A small firm that builds automation to order for single customers needs a mobile manipulator: a driven platform that carries a six-axis arm with a camera and a gripper. It fetches light cartons from one bench and sets them down on another, in laboratories, kitting stores and small assembly shops that have no room for conveyors. Each unit is fitted out a little differently, so tooling must pay over few pieces. A technician must be able to repair it on site with ordinary tools. It is a premium product: safety and uptime come before price.

It works among people in dry halls at 10 to 35 °C, on sealed floors that are not quite flat. Aisles are tight, so it must draw up sideways to a bench and turn on the spot. It docks itself to charge. When it can't wait, one person must be able to exchange its energy store from outside. Customers also move the arm to stands, and fit tools, that they already own.

| Item | Target or limit |
|---|---|
| Yearly volume | 30 |
| Platform, length x width | 1100 x 750 mm at most |
| Mass | 200 kg at most |
| Payload at the tool face, tool included | 5 kg |
| Goods in the fingers | 3 kg, however the tool points |
| Carton width | up to 110 mm |
| Bench height | 700 to 900 mm |
| Reach in over the bench from the platform's side | 400 mm at least |
| Load on top of the platform | 30 kg |
| Travel speed | 0.7 m/s at least |
| Floor out of plane under the wheels | 5 mm |
| Supply and running time | 24 V, 6 h |
| Sealing of the arm | IP54 |
| Stop functions | ISO 13849, category 3 |
| Tool face | ISO 9409-1-50-4-M6 |
| Arm foot | four M8 on a 132 mm circle, two 8 mm pins |

---

## What benches, floor and shift demand

- **Driving.** Robot, top load and goods are 233 kg. Rolling resistance of 4% is 91 N, and speeding up at 2 m/s² takes 466 N. That is 557 N x 0.127 m / 4 = 17.7 N m a wheel.
- **Lifting.** Stretched level with the tool down, the tool axis is 0.912 m from the shoulder axis. 5 kg x 9.81 x 0.912 = 45 N m. The links beyond the shoulder, about 14 kg centred near 0.44 m, add 60. In all 105 N m.
- **Energy.** I estimate a mean of 250 W over a shift, so 1500 Wh.

## Choices that set the layout

| Question | Taken | Rejected, and why |
|---|---|---|
| Sideways travel | four Mecanum wheels | Two driven wheels and castors: a platform of 1100 x 750 sweeps its 1331 mm diagonal before it lies along a bench. Four steered wheels: eight drives for four |
| Four wheels on an uneven floor | rocking rear axle | Springs that give 5 mm under 571 N a wheel let the robot lean 105 / (4 x 114 000 x 0.275²) = 3.0 mrad, or 2.7 mm at 0.9 m |
| Arm height | on a cabinet, foot at 800 mm | On the deck at 360: a carton on a 900 bench needs the wrist at 1288, 839 above the shoulder. The links reach 817 |
| Joint sizes | large for J1 to J3, small for J4 to J6 | Large throughout: 5.5 kg more of motors and reducers at 0.85 m adds 46 N m, so 151 at a shoulder rated 125 |
| Joint gearing | hollow strain wave, 101:1 | Planetary: 3 arc minutes of play is 0.8 mm at 0.912 m |
| Energy store | LiFePO4, 25.6 V 80 Ah, 17 kg | Lead at 35 Wh/kg and 80% depth: 54 kg |

The cabinet also houses the arm controller, 475 x 423 x 268. The foot stands 190 mm ahead of the platform's middle, which leaves roof behind it for a tray with the 30 kg.

## Wheels that all touch

Each wheel is 254 across, with twelve rollers at 45° between two toothed plates. Like wheels stand on a diagonal. Every roller has a sealed 698 bearing at each end.

The rear gear motors sit in a welded cradle on a 12 mm lengthwise pin. Rings of 128 mm on the motors swing in 133 mm holes in the tub's walls. The 2.5 mm gap, 195 mm from the pin, stops the axle at ±0.73°. That is ±3.5 mm at each wheel, or 7 mm out of plane.

## A battery that comes out sideways

The pack holds 25.6 x 80 = 2048 Wh, of which a shift takes 73%. It lies between the wheel pairs, since the cabinet blocks the way up. Its drawer runs out 480 mm, and the pack then clears the cabinet by 9 mm and lifts straight up. A blind-mate plug parts as the drawer leaves. Its socket floats 3 mm every way, to take up the tolerances of a welded drawer and chassis.

## Six joints from two modules

From the output inward each module has flange, reducer, motor, brake, encoders and drive board round a hollow tube.

| Axis | Needed | Available |
|---|---|---|
| Each wheel | 17.7 N m | 30 rated, 60 peak |
| J1 | about 64 N m to accelerate an estimated 8 kg m² at 8 rad/s² | 125 rated, 150 peak |
| J2 | 105 N m at rest | 1.72 x 101 x 0.72 = 125 rated; the reducer bears 140; the peak of 150 leaves 45, so the controller must hold J2 to 45 / 8 = 5.6 rad/s² when stretched with the tool down, and to less with it level |
| J3 | about 40 N m | 125 rated |
| J4 to J6 | 3 kg x 9.81 x 0.34 m = 10 N m with the tool level, plus the tool | 14 rated, the reducer's lasting limit; 28 peak |
| Each finger pad | 29 N for 3 kg at friction 0.5 | 59 N or more at the screw's rated 500 N |

A sprung pin locks the rotor through a toothed star. If the pin drops at speed, a rigid lock would shock the reducer, so the star is clamped between slip washers. In the large joint 590 N x 2 faces x 0.10 x 14.4 mm x 101 = 172 N m at least. That holds the loaded arm. At friction 0.16 it slips at about 277, below the reducer's 369.

## How thirty a year are made

| Pieces | Material | Process, and what it asks |
|---|---|---|
| Tub, walls, bulkheads, axle cradle, drawer | mild steel S235 | laser, bend, weld, powder coat; tabs in slots place bulkheads and door frames, shims take up the welding |
| Shells, door, panels, lids, roof tray | aluminium 5052-H32 | laser, some bent; powder coat |
| Deck, cabinet floor, roof | aluminium 6061-T6, 9.53 mm | cut flat, drilled, tapped |
| Cabinet posts | aluminium 6063-T6 | profile cut to length; grooves take bonded panels |
| Wheel plates | stainless steel 304 | laser, bend; round reliefs at the tabs |
| Rollers | aluminium core, TPU tread | turned; tread moulded on, 1440 a year |
| Joint housings, elbow | aluminium A356 | cast, bored, painted; stock in the bores |
| Flanges, shields, carriers, foot | aluminium 6061-T6 | turned |
| Link tubes | aluminium 6061-T6 | stock tube, ends bored |
| Rotor shafts | alloy steel 42CrMo4 | turned, seats ground |
| Brake stars | spring steel | laser |
| Palm, links, fingers | aluminium 6061-T6 | milled, hard anodised |
| Joint caps | PA12 | printed, painted; no mould for 180 a year |

Bought are gear motors, amplifiers, reducers, joint motors, bearings, slides, battery, scanners, safety controller, arm controller, force sensor and camera.

## Power, cables and stopping

Six cores run through the hollow shafts from board to board. Their bundle is 5.1 across, and the narrowest bush leaves 6.2. The tool's cable runs outside in straps, with a loop at the wrist.

The battery rail draws 92 A with all drives at their ratings. The pack gives 100 A lasting, behind a 125 A fuse.

Stop buttons and both scanners reach a safety controller by two channels each. A button drops two contactors in series and stops the arm until reset. A scanner makes the wheels ramp down and the arm pause, and work resumes 2 s after the field clears.

## Building and opening it

Joint modules are built aside. The chassis is welded, then takes axle, motors, electrics and drawer. Deck, wheels and cabinet follow, then the arm from foot to wrist, then the tool, and last the roof tray.

For service the controller slides out backward once its plugs, the rear panel and two screws are off. The deck's main lid then lifts out through the cabinet floor and opens the middle and front shelves. A second lid behind the cabinet opens the rear one.

## Check against the brief

| Target | Verdict |
|---|---|
| 1100 x 750 mm | met: 986 over the scanners, 661 over the wheels |
| 200 kg | to be weighed; the drives are sized for the full 200 |
| 5 kg at the tool face | met at rest with the load's centre up to about 170 mm from the face: there the wrist reaches its lasting 14 N m, and the shoulder, with the tool level, about 110 of 125; missed beyond that |
| 3 kg in the fingers | met with the tool down, where the load puts 5 kg x 9.81 x 0.095 m = 4.7 N m on the wrist; to be tested with it level, where the wrist bears an estimated 15 N m, and a mean of 12 against 14 lasting |
| 110 mm cartons | met: opens to 129 |
| 400 mm over benches of 700 to 900 | met: 484 past the wheels at 900, the worst height |
| 30 kg on top | to be tested |
| 0.7 m/s | met: 60 rpm x 254 mm x π = 0.80 |
| 5 mm out of plane | met: 7 |
| 24 V, 6 h | to be tested; the estimated load takes 73% of the pack |
| IP54 | to be tested: O-ring, lip seal and cap gasket |
| Category 3 | missed for driving with the arm folded in, which the safety controller can't yet check; the rest to be validated on the built circuit |
| Tool face, arm foot | met: four M6 and a 6 mm pin on 50 mm, recess 31.5; four M8 and two 8 mm pins on 132 |
| 30 a year | no piece needs a large series; not costed, which moulds and patterns must be before release |
| Docks itself to charge | to be tested with a dock, not drawn yet; at 12 A a shift's charge takes 1500 / 25.6 / 12 = 4.9 h |
| Battery exchange by one person | not shown: lifting 17 kg from 101 mm above the floor must be worked out to ISO 11228-1 |
| Repair on site | to be tried: hex keys open most of it, but glued joint parts need spare modules |
| 10 to 35 °C | heat in joints and cabinet still to be worked out |

Weak spots, all still open:

- The small reducer limits the wrist. A larger one would load the shoulder. The buyer must be asked whether 5 kg within 170 mm of the face suits his tools. With the tool level, 3 kg take 10 N m and the tool an estimated 5. These 15 are over the lasting 14, but the fingers are empty on every other trip, so the reducer's mean is ((15³ + 5³) / 2)^(1/3) = 12 N m. It bears 36 in repeated peaks, and the motor gives 18. Trips with 3 kg held level are still to be run.
- The shoulder sweeps 30 mm above the roof and can trap a hand, so the 120 that ISO 13854 gives an arm is missed. The foot needs a riser of 115 mm, which leaves the 120 above the 24 of the cable gland too. On it the arm meets cabinet and platform in other poses, so the joints' limits must be worked out with it. Goods have only a tray at the back, 470 x 150 mm inside, whose rim of 30 keeps them out of the sweep. The shoulder could crush a hand against goods that stand higher than its underside, which is 30 above the roof now and 145 on the riser. There they may stand 120 high, and a label on the tray must say so.
- The arm has no hard stops. Software guards its range and the outer cable. Its limits must prove safety-rated, or stops be added.
- The brake solenoid, when hot, pulls just over 3 N at the open gap, against 1.5 N from the spring. It is tested first.
- The joint boards leave little room for hand soldering, so they must be laid out for a machine.
- The cabinet hides a triangle beside each flank from both scanners, up to about 280 mm past the wheels. Sideways travel could hit someone there, so the scanners must move to opposite corners, or each flank needs a detector of its own.
- With the arm stretched and the roof loaded, I estimate tipping at about 4 m/s², against the 2 m/s² ramp. This needs a test. An emergency stop drops the wheel brakes without that ramp, so the computer lets the platform drive only with the arm folded in. A fault in the computer could defeat that, so the safety controller must see to it as well, and for this it needs a signal of the arm's pose by two channels. Where that signal comes from, and which poses count as folded, must be worked out.

The riser, that signal and the cover for the flanks aren't in the model that follows, and all three hold up release. Once they are made, the hardest stop must be worked out and tried with the arm on its riser and the roof loaded.

design.py (build123d, millimetres) builds the pieces and their assembly, and ends with product, the parts list, where each made piece names the folder of its shop programs. Its other words: bodies: what moves as one, the first standing still; joins: how the copies of a body hold; joints: a tree, each at 0 in the pose drawn; stops: copies that meet at the end of a range; loops: pins that close a linkage; couples: gears, screws, belts and cables; rolls: how it runs on the floor; cables: drawn only; order: each copy with the way it comes from, and how far; show: about six seconds of the product at work; along: threaded on before the wire is fixed; carries: the load of its use; yearly: how many are made in a year; spec: the ratings, loads, sizes and flows of such a product; drives: what moves each axis; tools: tool points with their payload. Part 1 of 5:

FILE: design.py
"""Mobile manipulator: a Mecanum platform, a controller cabinet and a six-axis arm of the 5 kg class with camera and gripper."""
import math
from collections import defaultdict
from dataclasses import dataclass, replace

from build123d import *


X, Y, Z = Vector(1, 0, 0), Vector(0, 1, 0), Vector(0, 0, 1)
SIDES = (-1, 1)
ON = (Align.CENTER, Align.CENTER, Align.MIN)
CUT = Mode.SUBTRACT

# Metric threads
PITCH = {2: 0.4, 2.5: 0.45, 3: 0.5, 4: 0.7, 5: 0.8, 6: 1, 8: 1.25, 12: 1.5, 16: 1.5}
TAP_DRILL = {2: 1.6, 2.5: 2.05, 3: 2.5, 4: 3.3, 5: 4.2, 6: 5, 8: 6.8, 16: 14.5}
CLEAR = {2: 2.4, 2.5: 2.9, 3: 3.4, 4: 4.5, 5: 5.5, 6: 6.6, 8: 9}
SUNK_HEAD = 2.24  # ISO 10642 head over thread diameter
CLINCH = {4: (5.4, 7.9, 2), 5: (6.4, 8.7, 2), 6: (8.7, 11, 4)}  # shank, body, height
STANDOFF_D = 4.2  # clinch standoff M3
POINT = 0.3  # a 118 degree drill's point over its diameter


@dataclass(frozen=True)
class Bore:
    """A drilled hole: its mouth, its way in, and what follows the drill."""
    at: Vector
    way: Vector
    d: float
    depth: float
    tap: float = 0
    tap_depth: float = 0
    sink: float = 0
    blind: bool = False
    reamed: bool = False


def plain(spots, way, d, depth, **more):
    return [Bore(Vector(*p), way, d, depth, **more) for p in spots]


def tapped(spots, way, m, depth, blind=False):
    return plain(spots, way, TAP_DRILL[m], depth + 3 * PITCH[m] * blind, tap=m, tap_depth=depth, blind=blind)


def sunk(spots, way, m, depth):
    return plain(spots, way, CLEAR[m], depth, sink=SUNK_HEAD * m)


def polar(r, angle, z=0):
    return Vector(r * math.cos(math.radians(angle)), r * math.sin(math.radians(angle)), z)


def ring(circle, count, z, start=0):
    return [polar(circle / 2, start + 360 * k / count, z) for k in range(count)]


def grid(x, y, z, centre=(0, 0)):
    return [Vector(centre[0] + i * x, centre[1] + j * y, z) for i in SIDES for j in SIDES]


def radial(kind, d, count, z, m, depth):
    """Holes that run in toward the z axis from diameter d, half a step off x."""
    return [b for p in ring(d, count, z, 180 / count) for b in kind([p], Vector(-p.X, -p.Y, 0).normalized(), m, depth)]


def point(frame, *p):
    return (frame * Pos(*p)).position


def heading(frame, way):
    return point(frame, *way) - frame.position


def carried(frame, bores):
    return [replace(b, at=point(frame, *b.at), way=heading(frame, b.way)) for b in bores]


def frame_at(origin, x, z):
    return Plane(origin, x_dir=x, z_dir=z).location


# Stock sheet and plate
SHEET, PLATE, STAR_T, RING_T = 1.9, 3.04, 1.52, 3.42
TIP_T, BASE_T, DECK_T, ARM_PLATE_T = 4.76, 6.35, 9.53, 15.88
BEND_R = 4
EDGE_BREAK = 0.3  # on the cut edges that a hand meets

# Wheels
WHEEL_R, WHEELBASE, TRACK = 127, 510, 550
ROLLERS, ROLLER_ANGLE, ROLLER_R, ROLLER_END_R = 12, 45, 19, 12
ROLLER_ORBIT = WHEEL_R - ROLLER_R
TREAD_LEN, TREAD_T = 109, 3.5
CORE_LEN, CORE_CROWN, CORE_NOSE, CORE_BORE = 112, 89, 21.5, 14
ROLLER_BEARING, ROLLER_PRESS = (8, 19, 6, 11.1), 0.02  # bore, outside, width and shoulder of a sealed 698; a washer lies between its inner ring and the tab
CORE_SEAT, CORE_SHOULDER = ROLLER_BEARING[1] - ROLLER_PRESS, CORE_LEN / 2 - ROLLER_BEARING[2]
AXLE_D, AXLE_LEN, AXLE_SEAT, AXLE_SHOULDER = 9.525, 114, ROLLER_BEARING[0] - 0.01, CORE_SHOULDER - 0.1
AXLE_TAPS = [b for s in SIDES for b in tapped([(0, 0, s * AXLE_LEN / 2)], -s * Z, 5, 11, True)]
PLATE_GAP, TOOTH_ROOT, TOOTH_TOP, TAB_R, RELIEF = 98, 90, 118, 9, 4
RELIEF_R = 3  # the round end of each tab's bend relief
HUB_D, HUB_PILOT, HUB_CUP, HUB_CIRCLE = 100, 78, 74, 88
HUB_END, HUB_FLOOR = PLATE_GAP / 2 + 2.8, 10
SHAFT_D, KEY_W, KEY_TOP = 25, 8, 15.8  # DIN 6885 key 8 x 7
HUB_TAPS = [b for s in SIDES for b in tapped(ring(HUB_CIRCLE, 6, s * PLATE_GAP / 2), -s * Z, 4, 12, True)]
# A turned section is a list of (diameter, z) or (diameter, z, chamfer): up the outside, then down the inside.
HUB = [(HUB_PILOT, -HUB_END, 0.4), (HUB_PILOT, -PLATE_GAP / 2), (HUB_D, -PLATE_GAP / 2, 0.5), (HUB_D, PLATE_GAP / 2, 0.5), (HUB_PILOT, PLATE_GAP / 2), (HUB_PILOT, HUB_END, 0.4),
       (HUB_CUP, HUB_END, 0.4), (HUB_CUP, HUB_FLOOR, 1), (SHAFT_D, HUB_FLOOR, 0.5), (SHAFT_D, -HUB_END, 1)]
HUB_RING_HOLES = sunk(ring(HUB_CIRCLE, 6, RING_T), -Z, 4, RING_T)
END_DISC_T = 5
END_DISC = [(38, 0, 0.3), (38, END_DISC_T, 1), (CLEAR[8], END_DISC_T), (CLEAR[8], 0)]

# Chassis
CLEARANCE, DECK_TOP = 45, 360
DECK_UNDER = DECK_TOP - DECK_T
BODY_X, BODY_Y, CORNER = 254, 366, 55
SKIRT_Z, FENDER_Z, CORNER_LOW_Z, LIP, SEAM_Y = 78, 275, 238, 16, 112
BAND_T, BAND_H, BAND_TOP = 4, 25, 364
TUB_X, TUB_FLOOR_Y, TUB_FLANGE_X, TUB_FLANGE_Y = 195, 318, 238, 305
TUB_IN, WALL_Y, FRAME_X = TUB_X - PLATE, BODY_Y - SHEET, BODY_X - SHEET
FLOOR_TOP, WALL_FOOT_Z, WALL_FLANGE_Y = CLEARANCE + PLATE, 90, 320
BULKHEAD_Y, BULKHEAD_TOP, BULKHEAD_FLANGE = 114, 300, 42
TAB, TAB_PLAY, FLOOR_TABS, FRAME_TABS = 30, 0.2, (-130, 0, 130), (100, 250)  # bulkheads, pivot ribs and door frames stand in slots of the tub to be welded
DOOR_LOW, DOOR_TOP, DOOR_CORNER = 55, 336, 28
FRAME_Y, OPENING_Y, OPENING_LOW, OPENING_TOP, SILL_Z, LINTEL_Z = 122, 95, 74, 327, 93, 290
LATCHES, LATCH_D, CAM_LEN = [(78, 242), (-78, 242), (0, 102)], 19, 35
HANDLE_Z, HANDLE_SPAN = 172, 100
MOTOR_D, MOTOR_CIRCLE, MOTOR_FLANGE_T, MOTOR_LEN = 88, 112, 10, 188
MOTOR_SOCKETS = (-158, -177)
# The rear axle rocks about the chassis' length, so all four wheels bear on a floor that is 7 out of plane
CRADLE_X, CRADLE_Y, CRADLE_LOW, CRADLE_TOP, CRADLE_NOTCH, CHEEK_TOP = TUB_X - TIP_T, 51.5, 54, 130, (110, 16), 178
MOTOR_FLANGE, ROCK_GAP, PIVOT_Z, PIVOT_D, PIVOT_LEN, PIVOT_SEAT, PIVOT_BUSH_LEN, PIVOT_FLANGE = 128, 2.5, 81, 12, 125, 16, 16, 1.5
PIVOT_SHIM, PIVOT_PLAY = 1, 0.1  # shim packs of 0 to 2, chosen after coating, set the play at each side of the cradle and under the clip
PIVOT_TUBE, PIVOT_WALL, PIVOT_Y = 22.225, 4, CRADLE_Y + PIVOT_FLANGE + PIVOT_PLAY + PIVOT_SHIM + TIP_T
PIVOT_CLIP, PIVOT_GROOVE, ROCK = PIVOT_Y + PIVOT_SHIM + PIVOT_PLAY, 11.5, math.degrees(ROCK_GAP / TUB_X)
CHEEK_TAPS = tapped(ring(MOTOR_CIRCLE, 4, BASE_T, 45), -Z, 6, BASE_T)
PIVOT_EYE = plain([(0, PIVOT_Z, TIP_T)], -Z, PIVOT_D + 0.03, TIP_T, reamed=True)
PIVOT_BORE = plain([Z * CRADLE_Y], -Z, PIVOT_SEAT, 2 * CRADLE_Y, reamed=True)
DECK_SCREWS = [(s * 222, y) for s in SIDES for y in (-255, -82, 82, 255)]
DECK_END_SCREWS = [(x, -338) for x in range(-165, 166, 110)]
DRAWER_SCREWS = [(-TUB_X, s * 45, 83) for s in SIDES]
PANEL_SCREWS = [(s * 103, z) for s in SIDES for z in (110, 315)]
DOOR_PINS, LATCH_GRIP = PANEL_SCREWS[1::2], 5.5  # the door hangs on two standoffs, and the cams clear both coats
SLIDE_PLAY = 0.3  # on each side of a bent piece that slides over or into another
SHELL_STUDS = [(s * 165, z) for s in SIDES for z in (200, 305)]

# Scanners and charging contacts
SCANNER_Y, SCANNER_TOP, SCANNER_W, SCANNER_H, SCANNER_BACK, SCANNER_BODY_H = 442, 409, 102, 152, 54, 96
SCANNER_Z, SCANNER_DISPLAY = SCANNER_TOP - SCANNER_H, (42, 78)
SCANNER_TAPS = [b for s in SIDES for b in tapped([(s * SCANNER_W / 2, 42, z) for z in (16, 58)], -s * X, 5, 9, True)]
BRACKET_SCREWS = [(s * 28, SCANNER_Z + z) for s in SIDES for z in (0, 55)]
BRACKET_REACH, BRACKET_LOW, BRACKET_H = 44, SCANNER_Z - 16, 88
SCANNER_LEADS = [(s * 22, 228) for s in SIDES]  # supply and stop lines; Ethernet
BLOCK_W, BLOCK_H, BLOCK_D, BLOCK_Z = 96, 68, 70, 180
STRIP_W, STRIP_H, STRIP_Y, STRIP_SINK, STRIP_SCREW = 72, 20, 16, 2, 28
BLOCK_SCREW, BLOCK_POCKET = 40, (64, 52, 38)
STRIP_HOLES = sunk([(s * STRIP_SCREW, 0, PLATE) for s in SIDES], -Z, 3, PLATE)
BLOCK_FRONT = tapped(grid(STRIP_SCREW, STRIP_Y, BLOCK_D - STRIP_SINK), -Z, 3, 10, True) + plain([(0, s * STRIP_Y, BLOCK_D - STRIP_SINK) for s in SIDES], -Z, 8, BLOCK_D - STRIP_SINK - BLOCK_POCKET[2])
BLOCK_BACK = tapped([(s * BLOCK_SCREW, 20, 0) for s in SIDES], Z, 5, 14, True)

# Battery drawer and shelves
BATTERY, BATTERY_X, BATTERY_STRAPS, POLE, POLE_X, POLE_H = (395, 165, 160), 6, (-93, 105), 16, 174, 12
SLIDE, SLIDE_X, SLIDE_Z, SLIDE_TRAVEL = (19.5, 53), (-238, 232), 152, 480  # the slides ask for a side space of 19.1 to 19.9; drawn out, the battery lifts clear of the cabinet
STAGE_TRAVEL, SLIDE_STOP, SLIDE_SPARE = SLIDE_TRAVEL / 2, -228, 2
RAIL_SHIM = 1.5  # packs of 0 to 3 at each screw set the side space after welding and coating
RAIL_SCREWS, RUNNER_SCREWS, RAIL_Y = (-172, 0, 172), (-170, 5, 180), BULKHEAD_Y - PLATE - RAIL_SHIM
DRAWER_Y, DRAWER_Z, DRAWER_RIM, DRAWER_END, DRAWER_GRIP_Z, STRAP_SLOT_Z = RAIL_Y - SLIDE[0], 98, 170, 205, 165, 119
BATTERY_Z, BATTERY_LID = DRAWER_Z + PLATE, DRAWER_Z + PLATE + BATTERY[2]
PLUG_Z, PLUG, PLUG_NOSE, PLUG_SCREW, BRIDGE_X = 225, (30, 64, 14), (18, 50, 10), 44, 243
FLOAT, FLOAT_POST, FLOAT_SPRING, SOCKET_EAR, MOUNT_T = 3, 7, (17, 14), 3, 2  # the socket gives 3 every way, and its springs hold it against the plug's shoulder
PLUG_TAPS = tapped([(DRAWER_END + PLATE, y, PLUG_Z) for y in (-PLUG_SCREW, PLUG_SCREW)], -X, 4, PLATE)
SHELF_Y, SHELF_W, SHELF_Z, SHELF_SIDE = 218, 186, 194, 34
MIDDLE_Z, MIDDLE_LEN = BULKHEAD_TOP, 356
SHELF_TOP, MIDDLE_TOP, SHELF_X = SHELF_Z + PLATE, MIDDLE_Z + PLATE, TUB_IN - SLIDE_PLAY
SHELF_SCREWS = [(s * 55, SHELF_Z + 23) for s in SIDES]
AMPLIFIER, AMPLIFIER_X, COMPUTER = (64, 116, 30), 132, (170, 146, 70)
AMPLIFIER_FEET, COMPUTER_FEET = [(0, s * 65) for s in SIDES], [(i * 78, j * 80) for i in SIDES for j in SIDES]
MIDDLE_SCREWS = [(s * 165, 83) for s in SIDES]
DIODE, DIODE_X, DIODE_FEET = (44, 50, 28), -12, [(0, s * 32) for s in SIDES]
CONTACTOR, CONTACTOR_X, CONTACTOR_FEET = (50, 60, 40), (152, 92), [(0, s * 37) for s in SIDES]
DRIVE_FUSES, DRIVE_FUSES_X = (40, 60, 28), 37
SAFETY, SAFETY_X, SAFETY_FEET = (70, 110, 40), -75, [(0, s * 62) for s in SIDES]
FUSE_BOX, FUSE_BOX_Z, FUSE_BOX_FEET = (46, 110, 48), 302, [(0, s * 64) for s in SIDES]  # its lid lies behind the side cover
RELAY_BOARD, RELAY_BOARD_X, RELAY_BOARD_HOLES, RELAY_SPACER = (56, 130), -149, [(i * 22, j * 59) for i in SIDES for j in SIDES], 8
RELAY_PLUGS = {"key": (-8, 56), "computer": (8, 56), "display": (-21, 42), "supply": (19, 42), "safety": (21, -42), "converter": (0, -58)}
BOARD_T = 1.6

# Cabinet
CABINET_X, CABINET_HALF_Y, CABINET_Y, CABINET_Z, ROOF_TOP = 267, 250, -66, 376, 800
CABINET_FLOOR_TOP, ROOF_UNDER = CABINET_Z + DECK_T, ROOF_TOP - DECK_T
POST_R, POST_LIP, POST_W, POST_HOLE, POST_SLOT, POST_SKIN, POST_GROOVE = 18, 23, 27, 15, 17, 1.6, 3.7
POST_H = ROOF_UNDER - CABINET_FLOOR_TOP
POST_TAPS = tapped([(POST_HOLE, POST_HOLE, 0)], Z, 8, 21) + tapped([(POST_HOLE, POST_HOLE, POST_H)], -Z, 8, 21)
POST_X, POST_Y = CABINET_X - POST_HOLE, CABINET_HALF_Y - POST_HOLE
PANEL_T, PANEL_PLAY, PANEL_PLUG = PLATE, 0.8, (142, 13)
STAND_X, STAND_Y = 228, 215  # beside the posts and over the tub's walls
SPACER = [(30, 0, 0.5), (30, CABINET_Z - DECK_TOP, 0.5), (CLEAR[6], CABINET_Z - DECK_TOP), (CLEAR[6], 0)]
DUCT_X, DUCT_Y, DUCT_D = (-55, 0, 55), 160, 28
# Two lids in the deck open the platform's electrics: one under the arm controller, one behind the cabinet. Each has its middle's y and its opening
MAIN_LID, REAR_LID, LID_LAP, DRIVER_HOLE = (-81, (360, 344)), (260, (300, 108)), 15, 10
LID_SCREWS = {lid: [(i * (lid[1][0] / 2 + 8), j * (lid[1][1] / 2 - 12)) for i in SIDES for j in rows] for lid, rows in ((MAIN_LID, (-1, 0, 1)), (REAR_LID, SIDES))}
DECK_HOLES = (tapped(grid(STAND_X, STAND_Y, DECK_T, (0, CABINET_Y)), -Z, 6, DECK_T) + tapped([(x, y, DECK_T) for x, y in DECK_SCREWS], -Z, 5, DECK_T)
              + tapped([(x, y + lid[0], DECK_T) for lid, spots in LID_SCREWS.items() for x, y in spots], -Z, 4, DECK_T))
CONTROLLER, CONTROLLER_Y, SOCKETS_Y = (475, 423, 268), -8, 80
CONTROLLER_FEET, FOOT_STUD = [(i * 190, j * 220) for i in SIDES for j in SIDES], (5.5, 2.1)  # its front feet slide under two shoulder screws, so it leaves by the rear
REAR_TAPS = tapped([(x, CABINET_HALF_Y, DECK_T / 2) for x in (-210, -100, 100, 210)], -Y, 4, 11, True)  # in the edges of floor and roof
CABINET_FLOOR_HOLES = sunk(grid(STAND_X, STAND_Y, DECK_T), -Z, 6, DECK_T) + tapped([(x, y + CONTROLLER_Y, DECK_T) for x, y in CONTROLLER_FEET], -Z, 4, DECK_T) + REAR_TAPS
CHOPPER, CHOPPER_Y, CHOPPER_FEET = (70, 110, 40), 40, [(0, s * 62) for s in SIDES]  # the roof is its heat sink
ARM_Y, ARM_PLATE, FOOT_CIRCLE, FOOT_PINS = -190, (460, 190), 132, [(s * 66, 0) for s in SIDES]
ARM_OFFSET, ARM_PLATE_SCREWS, ROOF_GLAND = ARM_Y - CABINET_Y, [(x, s * 75) for x in (-210, -110, 110, 210) for s in SIDES], (130, 50)
GLAND_TURN, GLAND_Z, GLAND_REACH = 215, 14, 34  # an elbow: the tool cable lies flat, and the shoulder passes 30 above the roof
TRAY, TRAY_Y, TRAY_SCREWS, TRAY_NOTCH = (476, 156, 30), 168, (200, 50), 8  # behind the shoulder's sweep, for the goods on top
TRAY_HOLES = sunk(grid(*TRAY_SCREWS, PLATE), -Z, 4, PLATE)
ROOF_HOLES = (sunk(grid(POST_X, POST_Y, DECK_T), -Z, 8, DECK_T) + tapped([(x, y + ARM_OFFSET, 0) for x, y in ARM_PLATE_SCREWS], Z, 4, 5.3, True)
              + plain([(x, y + ARM_OFFSET, DECK_T) for x, y in FOOT_PINS], -Z, 7.98, DECK_T, reamed=True) + tapped([(*ROOF_GLAND, DECK_T)], -Z, 16, DECK_T)
              + tapped([(x, y + CHOPPER_Y - CABINET_Y, 0) for x, y in CHOPPER_FEET], Z, 4, 5.3, True) + tapped(grid(*TRAY_SCREWS, DECK_T, (0, TRAY_Y)), -Z, 4, DECK_T) + REAR_TAPS)
ARM_PLATE_TAPS = tapped(ring(FOOT_CIRCLE, 4, ARM_PLATE_T, 45), -Z, 8, ARM_PLATE_T)
# Controls on the rear panel
STOPS, KEY_SWITCH, RESET, PANEL_HOLE = [(s * 210, 368) for s in SIDES], (210, 310), (-210, 310), 22.3
DISPLAY, FANS = (150, 215), [(s * 150, 120) for s in SIDES]
BRAKE_RELEASE, SERVICE_SOCKET, ANTENNA, ANTENNA_STUD, FILTER_BASE = (-210, 262), (-95, 215), (-160, 215), 12, 2
FAN, FAN_T, FAN_PITCH, DISPLAY_WINDOW, DISPLAY_SCREW = 80, 25, 71.5, (92, 32), 54
HATCH, HATCH_Z, HATCH_LAP = (350, 148), 329, 18  # it opens over the controller's sockets
HATCH_SCREWS = [(i * (HATCH[0] - HATCH_LAP) / 2, HATCH_Z + j * (HATCH[1] - HATCH_LAP) / 2) for i in (-1, 0, 1) for j in SIDES]

# Arm
SHOULDER_H, UPPER_ARM, FOREARM, WRIST_OFFSET, FLANGE_REACH = 89.2, 425, 392, 109.3, 82.5
BASE_TURN, UPPER_RISE, FORE_RISE = 3.5, 51, 16.5
BAND_WALL, GASKET_T, GASKET_GAP, CAP_WALL = 1.5, 3, 2, 2.2
BOARD_LIFT, CAP_POST, POST_ANGLES, BRAKE_ANGLE = 14, 10, (62, 180, -62), 120
SLIP_T, TAIL_LEN, HUB_GRIP, CHIP_T, SET_SCREW_ANGLE, REGISTER = 0.5, 8.7, 2.2, 0.9, 80, 2
BRAKE_STROKE, BRAKE_TEETH, BRAKE_PLUG, SOLENOID_FEET = 2.2, 4, 13, [(0.5, s * 10.5) for s in SIDES]
BRAKE_STEM, BRAKE_COLLAR, BRAKE_BUSH = 4, 9, (7, 8)  # DIN 179 bush
# The open-frame solenoid has 1700 turns of 64 ohms. For 30 ms it gets 0.75 A: 1270 ampere-turns pull 5.4 N at the open gap, and over 3 N when hot and with the iron's losses.
# Then 15% duty holds with 8 N at 0.8 W. Its spring pushes with 1.5 N dropped and 2 N lifted.
SOLENOID, SOLENOID_Z, PLUNGER_D, PLUNGER_Z = (13, 16, 20), 5, 6, (5.5, 16)
# The harness: two cores of 0.75 mm2 for each pole and the bus pair, in side-entry Micro-Fit 3.0 plugs
CORE_D, CORES = 1.7, ("red", "red", "black", "black", "white", "blue")
HEADER_MOUTH, HEADER_DEPTH, HEADER_AXIS, HEADER_LEAD, PEG_D, PEG_BACK = -4, 7, 3.8, 19, 3, 4.7


@dataclass(frozen=True)
class Module:
    """One size of joint. z runs from the output to the cap; the side branch points along x at z = 0."""
    name: str
    barrel: float  # housing
    wall: float
    branch: float
    reach: float
    out: float  # the output flange's shoulder
    spigot: float
    spigot_len: float
    cap: tuple  # rows of radius, height and slant, from the seam to the crown
    screw: float
    screws: int
    lengths: tuple  # of the ring, output and radial screws
    cup: float
    cup_z: float
    seal: float
    pilot: float
    gear: float  # strain wave unit
    spline: float
    gear_z: tuple  # output face, front and back of the bearing's outer ring
    circles: tuple  # of the output and ring screws
    bolts: tuple  # how many of each
    torque: tuple  # rated and peak
    flange_t: float
    ledge: float
    stator: float
    stack: tuple
    rotor: float
    floor: tuple  # of the motor carrier
    bearing: tuple  # bore, outside, width, shoulder
    nose: float
    tail: float
    disc: tuple  # disc spring: outside, inside, thickness, how many are nested
    disc_free: float  # height of one, free and fitted
    disc_fitted: float
    clip: tuple  # DIN 471: groove diameter, thickness
    bore: float
    steady: tuple  # the bearing of the cable tube's far end: bore, outside, width, shoulder
    tube_stock: tuple  # outside and wall
    hub: float
    code_ring: float
    code_r: float
    encoder: float
    track_r: float
    post_r: float
    brake_r: float
    board: float
    plugs: tuple  # radius and angle of the harness plugs toward the hollow shaft and the branch
    lead: tuple  # the motor's leads: radius and angle of their hole, its diameter, and theirs
    motor_plug: tuple  # heading and distance from that hole to the mouth of the socket under the board

    tube = property(lambda m: m.steady[0] - CLOSE)
    tube_bore = property(lambda m: m.tube_stock[0] - 2 * m.tube_stock[1])
    register = property(lambda m: m.spline + 4)
    seat = property(lambda m: m.branch - 2 * BAND_WALL)
    mouth = property(lambda m: m.out + 2.5)
    shield_z = property(lambda m: m.gear_z[2])
    carrier_z = property(lambda m: m.shield_z + m.flange_t)
    ledge_z = property(lambda m: m.carrier_z + m.flange_t)
    ledge_t = property(lambda m: 2 * m.screw + 1.5)
    front_bearing_z = property(lambda m: m.shield_z + 1.5)
    wave_z = property(lambda m: m.gear_z[0] + 5.5)
    top = property(lambda m: m.floor[1])
    board_z = property(lambda m: m.top + BOARD_LIFT)
    tube_top = property(lambda m: m.board_z + BOARD_T + CHIP_T + 4.4)
    star_top = property(lambda m: m.top + SLIP_T + STAR_T)
    slip = property(lambda m: math.ceil(m.disc[0]))
    clip_z = property(lambda m: m.star_top + SLIP_T + m.disc_fitted + (m.disc[3] - 1) * m.disc[2])
    tail_z = property(lambda m: m.top + TAIL_LEN)
    post_top = property(lambda m: m.board_z + BOARD_T + CAP_POST)
    steady_z = property(lambda m: m.tail_z + 0.5)
    code_z = property(lambda m: m.board_z - CHIP_T - 3.6)
    lead_at = property(lambda m: polar(*m.lead[:2]))
    headers = property(lambda m: [Rot(0, 0, angle) * Pos(r, 0) for r, angle in m.plugs])
    drop = property(lambda m: point(m.headers[1], 0, math.sqrt(((m.ledge + m.barrel) / 4 - 2.5) ** 2 - m.plugs[1][0] ** 2), 0))
    seam = property(lambda m: Plane(Pos(0, 0, m.cap[0][1]) * Rot(0, -m.cap[0][2], 0)))
    socket = property(lambda m: frame_at((m.reach, 0, 0), Z, X))
    brake = property(lambda m: Rot(0, 0, BRAKE_ANGLE) * Pos(m.brake_r, 0, m.top))


LARGE = Module("Large", barrel=118, wall=4.5, branch=110, reach=72, out=-63.85, spigot=98, spigot_len=12,
               cap=((59, 46, 12), (58.5, 50.5, 11), (56, 55.5, 9), (50, 60, 6.5), (38, 62.5, 4.5), (20, 63.5, 3.5)), screw=4, screws=8, lengths=(35, 16, 12),
               cup=86, cup_z=-63, seal=100, pilot=66, gear=110, spline=85, gear_z=(-56, -46, -24), circles=(77, 102), bolts=(16, 12), flange_t=3, ledge=94,
               torque=(125, 150),  # 1.72 N m x 101 x 0.72
               stator=85, stack=(-12, 11), rotor=52, floor=(17, 26), bearing=(25, 37, 7, 28), nose=22, tail=22, bore=18,
               steady=(15, 21, 4, 16.6), tube_stock=(15.875, 1.5), hub=25, code_ring=33, code_r=15, encoder=34, track_r=13.5,
               disc=(34.6, 22.4, 0.5, 5), disc_free=1.2, disc_fitted=0.68, clip=(21, 1.2),  # 590 N on the slip washers: 172 to 277 N m at the joint, and the reducer bears 369
               post_r=37, brake_r=24.5, board=92, plugs=((25, 52), (30, -20)), lead=(38.5, -130, 5.8, 2.2), motor_plug=(90, 22.5))
SMALL = Module("Small", barrel=77, wall=4, branch=72, reach=48, out=-46.75, spigot=62, spigot_len=9,
               cap=((38.5, 36, 10), (38, 42, 8), (36.5, 49, 5), (32, 54.5, 3), (23, 57, 1), (12, 57.5, 0)), screw=3, screws=6, lengths=(30, 10, 8),
               cup=51, cup_z=-45.5, seal=62, pilot=38, gear=70, spline=50, gear_z=(-40.5, -35, -18), circles=(44, 64), bolts=(8, 8), flange_t=3, ledge=57,
               torque=(14, 28),  # the reducer's limit; the motor gives 18
               stator=50, stack=(-3.5, 9.5), rotor=30, floor=(16, 23), bearing=(17, 26, 5, 19.5), nose=15, tail=14, bore=12,
               steady=(10, 15, 4, 11.2), tube_stock=(10.2, 1.2), hub=18, code_ring=26, code_r=11.5, encoder=30, track_r=11.2,
               disc=(25.7, 14.3, 0.4, 3), disc_free=0.9, disc_fitted=0.55, clip=(13.4, 1),  # 185 N on the slip washers: 38 to 62 N m at the joint, and the reducer bears 70
               post_r=23, brake_r=22.3, board=67, plugs=((22.3, -125), (22.3, 0)), lead=(21.5, -144, 4, 1.3), motor_plug=(-35, 10.5))
UPPER_TUBE, FORE_TUBE, TUBE_WALL, SEAT_WALL = 88.9, 76.2, 3.2, 2.85
ELBOW_FACE = LARGE.reach - WRIST_OFFSET + SMALL.reach - SMALL.out
ELBOW_REACH, ELBOW_NECK, ELBOW_WALL = 66, FORE_TUBE + 2, 6.5
ELBOW_BEND = [((56, -42), (-48, -16), 53), ((58, -40), (-26, 14), 49), ((61.5, -39), (16, 34), 43)]  # inner and outer (x, z) and half width of each section
COLLAR, TUBE_LAP, TUBE_SCREWS, TUBE_SCREW_Z, TUBE_PLAY = 8, 36, 6, 10, 0.1  # the bored ends are bonded on their spigots: 0.9 MPa at the peak torque
UPPER_TUBE_LEN = UPPER_ARM - 2 * (LARGE.reach + COLLAR)
FORE_TUBE_LEN = FOREARM - ELBOW_REACH - SMALL.reach - COLLAR
FIT, BOND, CLOSE = 0.04, 0.06, 0.01  # play of a spigot in its bore, of a bonded seat, and of the seats that centre rotor and encoder
BEARING_PRESS, NOSE_PRESS = 0.012, 0.03  # interference on the rotor shaft's ground seats


def socket_holes(m):
    """Countersunk holes round a socket whose mouth is at z = 0 and opens upward."""
    return radial(sunk, m.seat - 0.8, m.screws, -m.spigot_len / 2, m.screw, (m.seat - m.spigot) / 2)


def spigot_taps(m, z):
    return radial(tapped, m.spigot, m.screws, z - m.spigot_len / 2, m.screw, (m.spigot - m.cup) / 2 + 0.2)


def tube_taps(tube, z):
    return radial(tapped, tube - 2 * SEAT_WALL, TUBE_SCREWS, z + TUBE_SCREW_Z, 3, 7)


def tube_holes(tube, length):
    return [b for z in (TUBE_SCREW_Z, length - TUBE_SCREW_Z) for b in radial(sunk, tube - 0.4, TUBE_SCREWS, z, 3, SEAT_WALL)]


def tube_section(tube, length):
    seat, bore, depth = tube - 2 * SEAT_WALL, tube - 2 * TUBE_WALL, TUBE_LAP + 1
    return [(tube, 0), (tube, length), (seat, length, 0.5), (seat, length - depth), (bore, length - depth), (bore, depth), (seat, depth), (seat, 0, 0.5)]


def ledge_taps(m):
    return tapped(ring(m.circles[1], m.bolts[1], m.ledge_z, 180 / m.bolts[1]), Z, m.screw, m.ledge_t)


def ring_holes(m, z, depth):
    return plain(ring(m.circles[1], m.bolts[1], z, 180 / m.bolts[1]), Z, CLEAR[m.screw], depth)


def output_holes(m):
    return plain(ring(m.circles[0], m.bolts[0], m.cup_z), Z, CLEAR[m.screw], m.gear_z[0] - m.cup_z)


def spline_taps(m):
    return tapped(ring(m.circles[0], m.bolts[0], m.gear_z[0]), Z, m.screw, 3 * m.screw, True)


def carrier_holes(m):
    thick = m.floor[1] - m.floor[0]
    return (tapped([polar(m.post_r, a, m.top) for a in POST_ANGLES], -Z, 2.5, thick) + plain([m.lead_at + Z * m.top], -Z, m.lead[2], thick, sink=m.lead[2] + 1)
            + carried(m.brake, tapped([(x, y, 0) for x, y in SOLENOID_FEET], -Z, 2, 4.2, True) + plain([(0, 0, 0)], -Z, BRAKE_BUSH[0], BRAKE_BUSH[1] + 2, reamed=True, blind=True)) + ring_holes(m, m.carrier_z, m.flange_t))


def flange_section(m):
    low, face, spigot = m.out - m.spigot_len + 0.5, m.gear_z[0], m.spigot - FIT
    return [(spigot, low, 0.6), (spigot, m.out), (m.seat, m.out), (m.seat, m.mouth - 0.3, 0.3), (m.seal, m.mouth - 0.3), (m.seal, face, 0.4), (m.pilot - FIT, face), (m.pilot - FIT, face + 4.5, 0.5),
            (m.tube + BOND / 2, face + 4.5, 0.4), (m.tube + BOND / 2, m.cup_z + 1.5), (m.tube_bore, m.cup_z + 1.5), (m.tube_bore, m.cup_z, 0.5), (m.cup, m.cup_z, 0.5), (m.cup, low, 0.3)]


def o_ring_groove(m):
    """Root diameter, lower edge and width, for a cord of 1.5."""
    return m.pilot - 2.4, m.gear_z[0] + 1.2, 2


def shield_section(m):
    """Its pilot in the reducer and the bore in which the front bearing floats are turned in one chucking."""
    _, outside, width, _ = m.bearing
    low, top, land, rim = m.shield_z - REGISTER + 0.2, m.front_bearing_z + width, m.carrier_z + 3, m.gear - 0.4
    pilot, spigot, seat = m.register - CLOSE, m.stator + BOND - CLOSE, outside + CLOSE
    return [(pilot, low, 0.3), (pilot, m.shield_z), (rim, m.shield_z, 0.3), (rim, m.carrier_z, 0.3), (spigot, m.carrier_z), (spigot, land, 0.3), (outside + 8, land), (outside + 8, top, 0.3),
            (seat, top, 0.4), (seat, low, 0.3)]


def hub_section(m):
    """It sits on the rotor's tail, with the motor encoder's code ring outside and the cable tube's bearing inside."""
    _, outside, width, _ = m.steady
    low, top, neck, seat, grip = m.tail_z - HUB_GRIP, m.steady_z + width, m.hub - BOND / 2, outside + FIT / 2, m.tail - FIT / 2
    return [(m.hub + 2, low, 0.3), (m.hub + 2, m.code_z), (neck, m.code_z), (neck, top, 0.3), (seat, top, 0.3), (seat, m.steady_z), (outside - 2, m.steady_z), (outside - 2, m.tail_z),
            (grip, m.tail_z), (grip, low, 0.3)]


def carrier_section(m):
    bore, outside, width, _ = m.bearing
    land, rim, seat = m.ledge_z + m.ledge_t, m.gear - 0.4, outside + FIT / 2
    return [(rim, m.carrier_z, 0.3), (rim, m.ledge_z, 0.3), (m.ledge - FIT, m.ledge_z), (m.ledge - FIT, land), (m.ledge - 2, land + 2), (m.ledge - 2, m.top, 0.5),
            (m.slip + 2, m.top), (m.slip + 2, m.top - SLIP_T), (outside - 3, m.top - SLIP_T), (outside - 3, m.floor[0] + width), (seat, m.floor[0] + width), (seat, m.floor[0], 0.4),
            (m.stator - 2, m.floor[0]), (m.stator - 2, m.stack[1]), (m.stator + BOND, m.stack[1]), (m.stator + BOND, m.carrier_z, 0.5)]


def shaft_section(m, stock=0):
    """stock: what the lathe leaves on the ground diameters."""
    bore, _, width, shoulder = m.bearing
    nose, journal, inner, tail = m.nose + NOSE_PRESS + stock, bore + BEARING_PRESS + stock, m.front_bearing_z + width, m.tail - FIT
    return [(nose, m.wave_z, 0.4), (nose, m.wave_z + 9), (journal, m.wave_z + 9, 0.3), (journal, inner), (shoulder, inner), (shoulder, m.floor[0], 0.3), (journal, m.floor[0]),
            (journal, m.top, 0.3), (tail, m.top), (tail, m.tail_z, 0.3), (m.bore, m.tail_z, 0.3), (m.bore, m.wave_z, 0.3)]


def circlip_groove(m):
    return m.clip[0], m.clip_z - 0.1, round(m.clip[1] + 0.1, 1)  # DIN 471


def collar_section(m, tube):
    low, spigot, lap = 0.5 - m.spigot_len, m.spigot - FIT, tube - 2 * SEAT_WALL - TUBE_PLAY
    skin = [(m.seat, 0), (m.seat, 2.5), (tube + 1, COLLAR)] if m.seat > tube else [(m.seat, 0), (m.seat, 2.5), (tube, 2.5, 1), (tube, COLLAR)]
    inside = [(lap - 12, 3), (m.cup, -2)] if m.seat > tube else [(lap - 12, 6), (m.cup, 2)]
    return [(spigot, low, 0.6), (spigot, 0), *skin, (lap, COLLAR), (lap, COLLAR + TUBE_LAP, 1), (lap - 12, COLLAR + TUBE_LAP, 0.5), *inside, (m.cup, low, 0.5)]


def band_section(m):
    """The band is 2% under size, and is stretched onto its seat."""
    outer, inner, top = m.seat + 2 * BAND_WALL, round(0.98 * m.seat - 0.05, 1), 2.2
    return [(outer, -m.spigot_len, 0.5), (outer, top, 0.5), (inner, top), (inner, -m.spigot_len)]


FOOT_D, FOOT_RIM, FOOT_H = 149, 10, SHOULDER_H + LARGE.out
FOOT = [(FOOT_D, 0, 0.5), (FOOT_D, FOOT_RIM, 1.5), (LARGE.branch + 4, FOOT_RIM), (LARGE.branch + 1, FOOT_H - LARGE.spigot_len), (LARGE.seat, FOOT_H - LARGE.spigot_len), (LARGE.seat, FOOT_H, 0.3),
        (LARGE.spigot, FOOT_H, 0.6), (LARGE.spigot, 6, 1), (30, 6, 1), (30, 0, 1)]
FOOT_HOLES = (plain(ring(FOOT_CIRCLE, 4, FOOT_RIM, 45), -Z, 8.5, FOOT_RIM) + plain([(*FOOT_PINS[0], FOOT_RIM)], -Z, 8.03, FOOT_RIM, reamed=True) + plain([(*FOOT_PINS[1], FOOT_RIM)], -Z, 8.2, FOOT_RIM)
              + carried(Pos(0, 0, FOOT_H), socket_holes(LARGE)))
ELBOW_SOCKET, ELBOW_NOSE = frame_at((0, 0, -ELBOW_FACE), X, -Z), frame_at((ELBOW_REACH, 0, 0), Z, X)
ELBOW_LAP = FORE_TUBE - 2 * SEAT_WALL - TUBE_PLAY
ELBOW_HOLES = carried(ELBOW_SOCKET, socket_holes(LARGE)) + carried(ELBOW_NOSE, tube_taps(FORE_TUBE, 0))

# Tool flange: ISO 9409-1-50-4-M6. In the tool's pieces z points up the arm.
TOOL_D, TOOL_CIRCLE, TOOL_RECESS, FLANGE_LEN = 75, 50, 31.5, FLANGE_REACH + SMALL.out
TOOL_FLANGE = [(63, -FLANGE_LEN, 0.5), (63, 4 - FLANGE_LEN), (TOOL_D, 4 - FLANGE_LEN, 1), (TOOL_D, -SMALL.spigot_len, 0.5), (SMALL.seat, -SMALL.spigot_len), (SMALL.seat, 0, 0.3),
               (SMALL.spigot, 0, 0.6), (SMALL.spigot, 13 - FLANGE_LEN, 0.5), (16, 13 - FLANGE_LEN), (16, 6 - FLANGE_LEN), (TOOL_RECESS, 6 - FLANGE_LEN), (TOOL_RECESS, -FLANGE_LEN, 0.5)]
TOOL_SOCKET = Vector(0, TOOL_D / 2, -16)
TOOL_BOARD, TOOL_BOARD_LIFT, TOOL_FLOOR, TOOL_PLUGS = 58, 3, 13 - FLANGE_LEN, (-14, 22)  # the mouths of its two sockets along y
TOOL_BOARD_TAPS = tapped(grid(17, 8, TOOL_FLOOR), -Z, 2.5, 6.5, True)
TOOL_FLANGE_HOLES = (tapped(ring(TOOL_CIRCLE, 4, -FLANGE_LEN, 45), Z, 6, 13) + plain([(TOOL_CIRCLE / 2, 0, -FLANGE_LEN)], Z, 6, 13, reamed=True)
                     + tapped([TOOL_SOCKET], -Y, 8, 7) + socket_holes(SMALL) + TOOL_BOARD_TAPS)
SENSOR_H, COUPLING_H, DRIVE_CUP_H, CUP_FLOOR = 35, 20, 20, 6
# The sensor's tool side is ISO 9409-1-50-4-M6 again, turned to clear its own screws. The coupling's pilot centres the camera plate, and one dowel clocks all three
TOOL_TURN, TOOL_PILOT, TOOL_PIN_D, TOOL_PIN_LEN = 22.5, DECK_T + 4, 6, 18
TOOL_PIN = polar(TOOL_CIRCLE / 2, -TOOL_TURN)
SENSOR_TAPS = tapped(ring(TOOL_CIRCLE, 4, -SENSOR_H, TOOL_TURN), Z, 6, 13, True)
COUPLING = [(TOOL_D, -COUPLING_H, 0.5), (TOOL_D, 0, 0.5), (TOOL_RECESS - FIT, 0), (TOOL_RECESS - FIT, TOOL_PILOT, 0.5), (20, TOOL_PILOT, 0.3), (20, -5), (SMALL.spigot, -5, 0.5),
            (SMALL.spigot, -COUPLING_H, 0.6)]
BUTTON_ANGLE = -105
BUTTON = polar(TOOL_D / 2, BUTTON_ANGLE, -COUPLING_H / 2)
COUPLING_SCREWS = radial(sunk, TOOL_D - 0.8, 4, 4.5 - COUPLING_H, 3, 6.5)
COUPLING_HOLES = (plain(ring(TOOL_CIRCLE, 4, 0, TOOL_TURN), -Z, CLEAR[6], 5) + plain([TOOL_PIN], -Z, TOOL_PIN_D + 0.03, 5, reamed=True) + COUPLING_SCREWS
                  + tapped([BUTTON], polar(-1, BUTTON_ANGLE), 8, 7))
CAMERA_Y, CAMERA, LIGHT_D, LIGHT_H, LIGHT_POST = 98, (44, 40, 50), 76, 20, 60
CAMERA_TAPS = tapped(grid(17, 15, 0), -Z, 3, 8, True)
# Angled plugs: the socket's thread and length, the nut's diameter, and the height and reach of the lead's outlet
CAMERA_PLUG, SENSOR_PLUG, PLUG_GRIP, CAMERA_PLUG_HOLE = (12, 14, 15, 37, 22), (8, 7, 10, 13, 20), 0.6, 28
SENSOR_PORT = frame_at((TOOL_D / 2, 0, 7 - SENSOR_H), Y, X)
LIGHT_POSTS = [(s * 30, 10) for s in SIDES]
SPLITTER, SPLITTER_Y, SPLITTER_SCREWS, BUTTON_LEAD_ANGLE = (64, 22, 14), 60, [(s * 27, 0) for s in SIDES], 103
CAMERA_PLATE_TAPS = tapped([(x, y + CAMERA_Y, 0) for x, y in LIGHT_POSTS], Z, 4, DECK_T) + tapped([(x, SPLITTER_Y, 0) for x, _ in SPLITTER_SCREWS], Z, 3, DECK_T)

# Gripper. In its pieces z points to the fingertips from the back of the palm.
DRIVE_CUP = [(SMALL.spigot - FIT, -DRIVE_CUP_H - 8.5, 0.6), (SMALL.spigot - FIT, -DRIVE_CUP_H), (TOOL_D, -DRIVE_CUP_H, 0.5), (TOOL_D, 0, 1), (16, 0, 0.3), (16, -CUP_FLOOR, 0.4),
             (53, -CUP_FLOOR), (53, -DRIVE_CUP_H - 8.5, 0.3)]
PALM, PALM_BASE, LINK_T, SLOT_W, PIN_D, EYE_R = (74, 40, 52), 4, 17.5, 17.8, 5, 6
LINK_BUSH_D, LINK_BUSH_LEN = 7, 16
PALM_SCREWS, GRIP_MOTOR_SCREWS = (17, 14.5), [(0, s * 13) for s in SIDES]
PALM_DOWELS, PALM_DOWEL_D, PALM_DOWEL_LEN = [(s * 22, 0, 0) for s in SIDES], 4, 8  # they hold the yoke's slot true to the lead screw
DRIVE_CUP_HOLES = (plain(grid(*PALM_SCREWS, 0), -Z, CLEAR[4], CUP_FLOOR) + sunk([(x, y, 0) for x, y in GRIP_MOTOR_SCREWS], -Z, 3, CUP_FLOOR)
                   + plain(PALM_DOWELS, -Z, PALM_DOWEL_D - 0.02, CUP_FLOOR, reamed=True)
                   + radial(tapped, SMALL.spigot, 4, -DRIVE_CUP_H - 4.5, 3, 4.7) + plain([(0, -TOOL_D / 2, -12)], Y, 5, 11.5)
                   + plain([polar(TOOL_D / 2, -BUTTON_LEAD_ANGLE, -12)], polar(-1, -BUTTON_LEAD_ANGLE), 3, 11.5))
GRIP_MOTOR_TAPS = tapped([(x, y, -CUP_FLOOR) for x, y in GRIP_MOTOR_SCREWS], -Z, 3, 6, True)
CARTON, CARTON_Z = (95, 110, 95), 126
INNER_PIVOT, OUTER_PIVOT, LINK, PAD_SET, PAD_T = Vector(14, 0, 45), Vector(30, 0, 22), 75, 7, 2
SPREAD = math.degrees(math.asin((CARTON[0] / 2 + PAD_SET - INNER_PIVOT.X) / LINK))
SHUT, OPEN = math.degrees(math.asin((PAD_SET - INNER_PIVOT.X) / LINK)), 50
SWING = Vector(LINK * math.sin(math.radians(SPREAD)), 0, LINK * math.cos(math.radians(SPREAD)))
KNEE, TAIL, TAIL_R = Vector(58, 0, 24), 20, 4
TAIL_ANGLE = math.radians(SPREAD - (SHUT + OPEN) / 2)
TAIL_END = OUTER_PIVOT + Vector(-TAIL * math.cos(TAIL_ANGLE), 0, TAIL * math.sin(TAIL_ANGLE))
YOKE, YOKE_WEB = (29, 15), 10.4
YOKE_TAPS = tapped([(0, 0, YOKE[1] / 2)], -Z, 6, YOKE[1])
FINGER_W, FINGER_END, FINGER_SLOT_Z, STEM_T = 30, 156, 118, 6
TIP_X, TIP_W, TIP_Z, TIP_SCREWS, PAD_LEN = CARTON[0] / 2 + PAD_T, 18, (128, 190), (135, 149), 34
STEM_X = TIP_X + TIP_T
PALM_TAPS = tapped(grid(*PALM_SCREWS, 0), Z, 4, 10, True)
PALM_PINS = plain([(s * p.X, PALM[1] / 2, p.Z) for s in SIDES for p in (INNER_PIVOT, OUTER_PIVOT)], -Y, PIN_D - 0.02, PALM[1], reamed=True)
FINGER_PINS = plain([p + SWING + Y * FINGER_W / 2 for p in (INNER_PIVOT, OUTER_PIVOT)], -Y, PIN_D - 0.02, FINGER_W, reamed=True)
FINGER_HOLES = sunk([(STEM_X + STEM_T, 0, z) for z in TIP_SCREWS], -X, 3, STEM_T)
TIP_TAPS = tapped([(STEM_X, 0, z) for z in TIP_SCREWS], -X, 3, TIP_T)


def link_eyes(pivot):
    return plain([p + Y * LINK_T / 2 for p in (pivot, pivot + SWING)], -Y, LINK_BUSH_D, LINK_T, reamed=True)


# ---------------------------------------------------------------- features

def corners(section):
    """The (radius, z) points of a turned section, with its chamfers."""
    spots, out = [Vector(row[0] / 2, row[1]) for row in section], []
    for k, row in enumerate(section):
        here = spots[k]
        out += [here + (spots[n % len(spots)] - here).normalized() * row[2] for n in (k - 1, k + 1)] if len(row) > 2 else [here]
    return [(p.X, p.Y) for p in out]


def turn(section, mode=Mode.ADD, frame=Location()):
    """Revolves a section about the frame's z."""
    with BuildSketch(Plane(frame * Plane.XZ.location)) as sketch:
        Polygon(*corners(section), align=None)
    revolve(sketch.sketch.faces(), Axis(frame), mode=mode)


def sleeve(outside, inside, z0, z1, mode=Mode.ADD, frame=Location()):
    turn([(outside, z0), (outside, z1), (inside, z1), (inside, z0)], mode, frame)


def groove(root, z, width):
    sleeve(root + 6, root, z, z + width, CUT)


def block(x, y, z, mode=Mode.ADD):
    """A box between pairs of coordinates."""
    with Locations((sum(x) / 2, sum(y) / 2, sum(z) / 2)):
        Box(abs(x[1] - x[0]), abs(y[1] - y[0]), abs(z[1] - z[0]), mode=mode)


def both(half):
    return -half, half


def drill(bores):
    """Cuts holes; threads stand at their major diameter."""
    tools = []
    for b in bores:
        r, end = b.d / 2, b.depth + (0 if b.blind else 0.3)
        side = [(r, -0.5), (r, end)]
        if b.tap:
            side = [(b.tap / 2, -0.5), (b.tap / 2, b.tap_depth), (r, b.tap_depth), (r, end)] if b.blind else [(b.tap / 2, -0.5), (b.tap / 2, end)]
        if b.sink:
            side = [(b.sink / 2 + 0.5, -0.5), (r, b.sink / 2 - r), (r, end)]
        outline = Wire.make_polygon([(u, 0, v) for u, v in [(0, -0.5), *side, (0, end + POINT * b.d * b.blind)]])
        tools.append(Plane(b.at, z_dir=b.way) * Solid.revolve(Face(outline), 360, Axis.Z))
    add(tools, mode=CUT)


def punch(plane, spots, d, depth):
    """Round holes from a plane, along its normal."""
    with BuildSketch(plane) as sketch:
        with Locations(*spots):
            Circle(d / 2)
    extrude(sketch.sketch, depth, mode=CUT)


def window(plane, spots, width, height, depth, r=5):
    with BuildSketch(plane) as sketch:
        with Locations(*spots):
            RectangleRounded(width, height, r)
    extrude(sketch.sketch, depth, mode=CUT)


def prism(plane, spots, depth, mode=Mode.ADD):
    with BuildSketch(plane) as sketch:
        Polygon(*spots, align=None)
    extrude(sketch.sketch, depth, dir=plane.z_dir, mode=mode)

def deburr(part, t, size):
    """The break that brushing leaves on a sheet's outline and windows. Round holes are left as cut; with size 0 the piece is as the laser leaves it."""
    if size:
        normals = defaultdict(list)
        for face in part.faces():
            for edge in face.edges():
                normals[edge].append(face.normal_at(edge @ 0.5))
        chamfer([edge for edge, ways in normals.items() if ways[0].dot(ways[-1]) < 0.9 and not edge.is_closed and abs(edge.length - t) > 0.01], size)


def folded(plane, path, t, radius=BEND_R):
    """The section of a bent sheet: path runs along one face from corner to corner, with the sheet on its left."""
    path = [Vector(*p) for p in path]
    ways = [(b - a).normalized() for a, b in zip(path, path[1:])]
    lefts = [Z.cross(w) for w in ways]
    with BuildSketch(plane) as sketch:
        with BuildLine():
            for off in (0, t):
                last = path[0] + lefts[0] * off
                for k, corner in enumerate(path[1:-1]):
                    hand = math.copysign(1, ways[k].cross(ways[k + 1]).Z)
                    back = (radius + t * (hand > 0)) * math.tan(math.radians(ways[k].get_angle(ways[k + 1])) / 2)
                    start, end = corner - ways[k] * back + lefts[k] * off, corner + ways[k + 1] * back + lefts[k + 1] * off
                    Line(last, start)
                    TangentArc(start, end, tangent=ways[k])
                    last = end
                Line(last, path[-1] + lefts[-1] * off)
            Line(path[0], path[0] + lefts[0] * t)
            Line(path[-1], path[-1] + lefts[-1] * t)
        make_face()
    return sketch.sketch


def front(y):
    """A plane at y whose own axes are x and z; its normal is -y."""
    return Plane.XZ.offset(-y)


def side(x):
    """A plane at x whose own axes are y and z."""
    return Plane.YZ.offset(x)


# ---------------------------------------------------------------- wheels

def make_right_wheel_plate():
    """Twelve teeth, each ending in a tab that stands square to its roller's axle."""
    face, slant = PLATE_GAP / 2, math.radians(ROLLER_ANGLE)
    fold = (AXLE_LEN / 2 - face * math.cos(slant)) / math.sin(slant)
    back = BEND_R * math.tan(slant / 2)
    eye = (AXLE_LEN / 2 * math.sin(slant) - fold) / math.cos(slant) - back
    start = fold - back
    hinge = Axis((0, start, face - BEND_R), -X)
    root = Vector(TOOTH_ROOT - RELIEF_R, start - RELIEF + RELIEF_R)
    tooth = [(TOOTH_TOP, start - RELIEF), (TOOTH_TOP, start), (TOOTH_ROOT, start), root + X * RELIEF_R, root - X * RELIEF_R]
    with BuildPart() as tab:
        with BuildSketch(front(start)):
            with Locations((TOOTH_ROOT, face)):
                Rectangle(TOOTH_TOP - TOOTH_ROOT, PLATE, align=Align.MIN)
        revolve(axis=hinge, revolution_arc=ROLLER_ANGLE)
        with BuildSketch(Plane(Pos(0, start, face - BEND_R) * Rot(-ROLLER_ANGLE, 0, 0) * Pos(0, 0, BEND_R))):
            centre = Vector(ROLLER_ORBIT, eye)
            with BuildLine():
                tip = CenterArc(centre, TAB_R, 5, 125)
                Polyline(tip @ 1, (TOOTH_ROOT, 8), (TOOTH_ROOT, 0), (TOOTH_TOP, 0), tip @ 0)
            make_face()
            with Locations(centre):
                Circle(CLEAR[5] / 2, mode=CUT)
        extrude(amount=PLATE)
    with BuildPart() as plate:
        prism(Plane.XY.offset(face), [Vector(*p).rotate(Axis.Z, 360 * k / ROLLERS) for k in range(ROLLERS) for p in tooth], PLATE)
        punch(Plane.XY.offset(face), [root.rotate(Axis.Z, 360 * k / ROLLERS) for k in range(ROLLERS)], 2 * RELIEF_R, PLATE)
        with PolarLocations(0, ROLLERS):
            add(tab.part)
        punch(Plane.XY.offset(face), [(0, 0)], HUB_PILOT + 0.3, PLATE)
        punch(Plane.XY.offset(face), ring(HUB_CIRCLE, 6, 0), CLEAR[4], PLATE)
    return plate.part


def make_left_wheel_plate():
    right = make_right_wheel_plate()
    with BuildPart() as plate:
        mirror(right, Plane.XZ)
    return plate.part


def turned_piece(section, holes=(), grooves=()):
    with BuildPart() as piece:
        turn(section)
        for one in grooves:
            groove(*one)
        if holes:
            drill(holes)
    return piece.part


def make_hub():
    with BuildPart() as hub:
        turn(HUB)
        block((0, KEY_TOP), both(KEY_W / 2), (-HUB_END, HUB_FLOOR), CUT)
        drill(HUB_TAPS)
    return hub.part


def make_hub_ring():
    with BuildPart() as clamp:
        sleeve(HUB_D + 4, HUB_CUP, 0, RING_T)
        drill(HUB_RING_HOLES)
    return clamp.part


def make_end_disc():
    return turned_piece(END_DISC)


def crown():
    """Three points of the roller's crown."""
    return (ROLLER_END_R, -TREAD_LEN / 2), (ROLLER_R, 0), (ROLLER_END_R, TREAD_LEN / 2)


def core_crown():
    """The core follows the crown as far as the roller meets the floor."""
    return (CORE_NOSE / 2, -CORE_CROWN / 2), (ROLLER_R - TREAD_T, 0), (CORE_NOSE / 2, CORE_CROWN / 2)


def make_roller_core():
    with BuildPart() as core:
        with BuildSketch(Plane.XZ):
            with BuildLine():
                arc = ThreePointArc(*core_crown())
                end = [(CORE_NOSE / 2, CORE_LEN / 2), (CORE_SEAT / 2 + 0.3, CORE_LEN / 2), (CORE_SEAT / 2, CORE_LEN / 2 - 0.3), (CORE_SEAT / 2, CORE_SHOULDER), (CORE_BORE / 2, CORE_SHOULDER)]
                Polyline(arc @ 1, *end, *[(r, -z) for r, z in reversed(end)], arc @ 0)
            make_face()
        revolve(axis=Axis.Z)
    return core.part


def make_roller_tread():
    with BuildPart() as tread:
        with BuildSketch(Plane.XZ):
            with BuildLine():
                outer, inner = ThreePointArc(*crown()), ThreePointArc(*core_crown())
                for end, s in enumerate(SIDES):
                    Polyline(outer @ end, (CORE_NOSE / 2, s * TREAD_LEN / 2), inner @ end)
            make_face()
        revolve(axis=Axis.Z)
    return tread.part


def make_roller_axle():
    end = [(AXLE_D, AXLE_SHOULDER), (AXLE_SEAT, AXLE_SHOULDER), (AXLE_SEAT, AXLE_LEN / 2, 0.3), (0, AXLE_LEN / 2)]
    return turned_piece([(d, -z, *edge) for d, z, *edge in reversed(end)] + end, AXLE_TAPS)


# ---------------------------------------------------------------- chassis

def tab_slots(plane, spots, width, height, depth):
    with BuildSketch(plane) as sketch:
        with Locations(*spots):
            Rectangle(width + TAB_PLAY, height + TAB_PLAY)
    extrude(sketch.sketch, depth, mode=CUT)


def make_tub(edge=EDGE_BREAK):
    with BuildPart() as tub:
        under = DECK_UNDER - PLATE
        path = [(-TUB_FLANGE_X, under), (-TUB_X, under), (-TUB_X, CLEARANCE), (TUB_X, CLEARANCE), (TUB_X, under), (TUB_FLANGE_X, under)]
        extrude(folded(Plane.XZ, path, PLATE), WALL_Y - 1, both=True)
        wall, across = side(-BODY_X), 2 * BODY_X
        for s in SIDES:
            prism(wall, [(s * TUB_FLOOR_Y, 0), (s * TUB_FLOOR_Y, CLEARANCE + 9), (s * WALL_Y, WALL_FOOT_Z), (s * WALL_Y, 0)], across, CUT)
            block(both(BODY_X), (s * TUB_FLANGE_Y, s * WALL_Y), (under - 7, DECK_TOP), CUT)
            axle = Vector(s * WHEELBASE / 2, WHEEL_R)
            punch(wall, [axle], MOTOR_D + 0.4 if s < 0 else MOTOR_FLANGE + 2 * ROCK_GAP, across)
            punch(wall, [(s * SHELF_Y + y, z) for y, z in SHELF_SCREWS], CLEAR[5], across)
        punch(wall, [Vector(-WHEELBASE / 2, WHEEL_R) + p for p in ring(MOTOR_CIRCLE, 4, 0, 45)], CLINCH[6][0], across)
        window(wall, [(0, (SILL_Z + LINTEL_Z) / 2)], 2 * OPENING_Y, LINTEL_Z - SILL_Z, across)
        window(wall, [(0, SLIDE_Z)], 2 * (RAIL_Y + RAIL_SHIM), SLIDE[1] + 5, across, 2)
        window(side(TUB_IN), [(0, FUSE_BOX_Z)], FUSE_BOX[1] + 2, FUSE_BOX[0] + 2, PLATE, 2)
        punch(side(TUB_IN), [(y, FUSE_BOX_Z) for _, y in FUSE_BOX_FEET], CLINCH[4][0], PLATE)
        punch(Plane.XY.offset(under), DECK_SCREWS, 6.5, PLATE)
        punch(Plane.XY.offset(under), grid(STAND_X, STAND_Y, 0, (0, CABINET_Y)), 8, PLATE)  # for the tips of the cabinet's screws
        punch(side(-TUB_X), [p[1:] for p in DRAWER_SCREWS], CLINCH[5][0], PLATE)
        deburr(tub.part, PLATE, edge)
        for middle, outside, t in ((0, BULKHEAD_Y, PLATE), (WHEELBASE / 2, PIVOT_Y, TIP_T)):
            tab_slots(Plane.XY.offset(CLEARANCE), [(x, middle + y) for x in FLOOR_TABS for y in both(outside - t / 2)], TAB, t, PLATE)
        tab_slots(wall, [(y, z) for y in both(FRAME_Y - PLATE / 2) for z in FRAME_TABS], PLATE, TAB, across)
    return tub.part


def front_holes(y, depth):
    """What passes both the shell and the wall behind it: the scanner's leads, and the charging block's screws and leads."""
    punch(front(y), SCANNER_LEADS, 12.5, -depth)
    punch(front(y), [(b.at.X, BLOCK_Z + b.at.Y) for b in BLOCK_BACK], CLEAR[5], -depth)
    punch(front(y), [(0, BLOCK_Z + s * STRIP_Y) for s in SIDES], 10, -depth)


def make_end_wall():
    with BuildPart() as wall:
        path = [(-WALL_FLANGE_Y, DECK_UNDER), (-WALL_Y, DECK_UNDER), (-WALL_Y, WALL_FOOT_Z + 2), (-TUB_FLOOR_Y, CLEARANCE + 11)]
        extrude(folded(Plane.YZ, path, PLATE), TUB_IN, both=True)
        front_holes(-WALL_Y, PLATE)
        punch(front(-WALL_Y), SHELL_STUDS, 5, -PLATE)
        punch(front(-WALL_Y), BRACKET_SCREWS, CLINCH[5][0], -PLATE)
        punch(Plane.XY.offset(DECK_UNDER), DECK_END_SCREWS, CLINCH[5][0], -PLATE)
    return wall.part
